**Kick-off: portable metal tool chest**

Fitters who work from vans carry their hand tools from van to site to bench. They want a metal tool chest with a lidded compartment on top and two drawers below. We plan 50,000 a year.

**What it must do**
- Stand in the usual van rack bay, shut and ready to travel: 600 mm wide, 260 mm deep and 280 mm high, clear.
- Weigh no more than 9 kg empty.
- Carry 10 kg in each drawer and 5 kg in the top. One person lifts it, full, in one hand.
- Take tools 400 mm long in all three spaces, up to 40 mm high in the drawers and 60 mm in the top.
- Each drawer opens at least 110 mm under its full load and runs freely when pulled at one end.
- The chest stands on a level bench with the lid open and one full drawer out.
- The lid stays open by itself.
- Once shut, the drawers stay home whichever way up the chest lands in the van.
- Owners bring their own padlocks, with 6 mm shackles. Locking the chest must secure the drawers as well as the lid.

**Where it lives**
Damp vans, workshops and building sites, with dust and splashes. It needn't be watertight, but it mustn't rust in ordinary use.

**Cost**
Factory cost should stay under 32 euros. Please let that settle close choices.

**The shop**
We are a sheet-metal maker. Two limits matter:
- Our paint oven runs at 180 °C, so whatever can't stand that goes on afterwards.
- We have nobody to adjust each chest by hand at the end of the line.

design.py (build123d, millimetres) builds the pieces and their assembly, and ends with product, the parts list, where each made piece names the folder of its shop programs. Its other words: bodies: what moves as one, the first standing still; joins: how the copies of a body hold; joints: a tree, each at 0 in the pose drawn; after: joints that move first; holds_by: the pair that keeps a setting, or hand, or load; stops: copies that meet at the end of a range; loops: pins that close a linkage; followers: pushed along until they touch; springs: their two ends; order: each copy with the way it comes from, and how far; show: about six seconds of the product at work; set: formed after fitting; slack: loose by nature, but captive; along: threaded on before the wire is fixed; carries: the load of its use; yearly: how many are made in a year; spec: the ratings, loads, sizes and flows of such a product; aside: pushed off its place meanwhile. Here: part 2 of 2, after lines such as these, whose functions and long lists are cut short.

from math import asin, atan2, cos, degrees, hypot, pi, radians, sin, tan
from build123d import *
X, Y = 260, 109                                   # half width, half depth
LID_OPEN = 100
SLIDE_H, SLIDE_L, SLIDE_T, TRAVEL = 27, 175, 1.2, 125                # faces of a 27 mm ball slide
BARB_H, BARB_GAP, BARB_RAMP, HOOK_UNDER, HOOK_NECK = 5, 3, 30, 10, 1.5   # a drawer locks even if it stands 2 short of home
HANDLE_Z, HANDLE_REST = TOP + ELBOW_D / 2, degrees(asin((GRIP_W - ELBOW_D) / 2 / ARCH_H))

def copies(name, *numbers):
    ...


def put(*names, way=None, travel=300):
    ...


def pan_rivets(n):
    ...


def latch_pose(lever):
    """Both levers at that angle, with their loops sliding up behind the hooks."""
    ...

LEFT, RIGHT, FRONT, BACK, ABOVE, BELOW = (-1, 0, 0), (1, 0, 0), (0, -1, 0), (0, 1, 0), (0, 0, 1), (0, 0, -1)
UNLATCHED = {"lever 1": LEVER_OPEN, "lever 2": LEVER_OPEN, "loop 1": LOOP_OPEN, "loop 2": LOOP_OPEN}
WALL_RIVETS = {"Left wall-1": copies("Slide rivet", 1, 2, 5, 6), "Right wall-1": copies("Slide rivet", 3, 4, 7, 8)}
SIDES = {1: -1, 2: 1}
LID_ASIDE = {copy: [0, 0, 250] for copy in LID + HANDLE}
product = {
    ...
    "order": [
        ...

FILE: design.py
        *[{"put": [f"{piece}-{n}"], "path": [[-30 * side, 0, 0], [0, 0, 60], [0, -250, 0]], "aside": LID_ASIDE}
          for n, side in SIDES.items() for piece in ("Stay", "Stay rivet", "Pivot rivet")],
        {"put": ["Lock bar-1"], "path": [[0, 0, 210], [0, -250, 0]], "aside": LID_ASIDE},
        {"put": ["Bar spring-1"], "path": [[0, -30, 0], [0, 0, 30], [0, -200, 0]]},
        put(*copies("Slide outer", 1, 2, 3, 4), way=FRONT),
        *[{"put": rivets, "path": [[x, 0, 0], [0, -200, 0]]} for rivets, x in zip(WALL_RIVETS.values(), (30, -30))],

        *[step for n in (1, 2) for step in [  # each drawer is welded and coated first, and goes in under the raised bar
            {"group": f"drawer {n}", "steps": [
                put(f"Drawer pan-{n}"), put(f"Drawer front-{n}", way=FRONT), put(f"Striker-{n}", way=BACK),
                put(f"Pull-{n}", way=RIGHT, travel=500),
                put(f"Slide inner-{2 * n - 1}", way=LEFT), put(*pan_rivets(n)[:2], way=LEFT),
                put(f"Slide inner-{2 * n}", way=RIGHT), put(*pan_rivets(n)[2:], way=RIGHT)]},
            {**put(f"@drawer {n}", way=FRONT), "aside": {"Lock bar-1": [0, 0, BARB_H + 1]}}]],
        {"put": copies("Latch loop", 1, 2), "path": [[0, 0, 4], [0, -30, 0]]},
    ],
    "carries": [{"on": [f"Drawer pan-{n}"], "newtons": 100} for n in (1, 2)] + [{"on": ["Floor-1"], "newtons": 50}],
    # The handle lifts the rated contents and the chest itself.
    "spec": {"size": [2 * X, None, 255], "grams": 7800, "loads": [{"on": "Handle grip-1", "newtons": 330, "way": ABOVE}]},
    "show": [
        {"move": {"handle": 90 - HANDLE_REST}, "seconds": 0.6}, {"move": {"handle": 0}, "seconds": 0.5},
        *[{"move": latch_pose(lever), "seconds": 0.15} for lever in (20, 40, 60, 80, 100)], {"move": UNLATCHED, "seconds": 0.5},
        {"move": {"lid": LID_OPEN}, "seconds": 1.5},
        {"move": {"drawer 1": TRAVEL}, "seconds": 1}, {"move": {"drawer 2": TRAVEL / 2}, "seconds": 1},
    ],
}
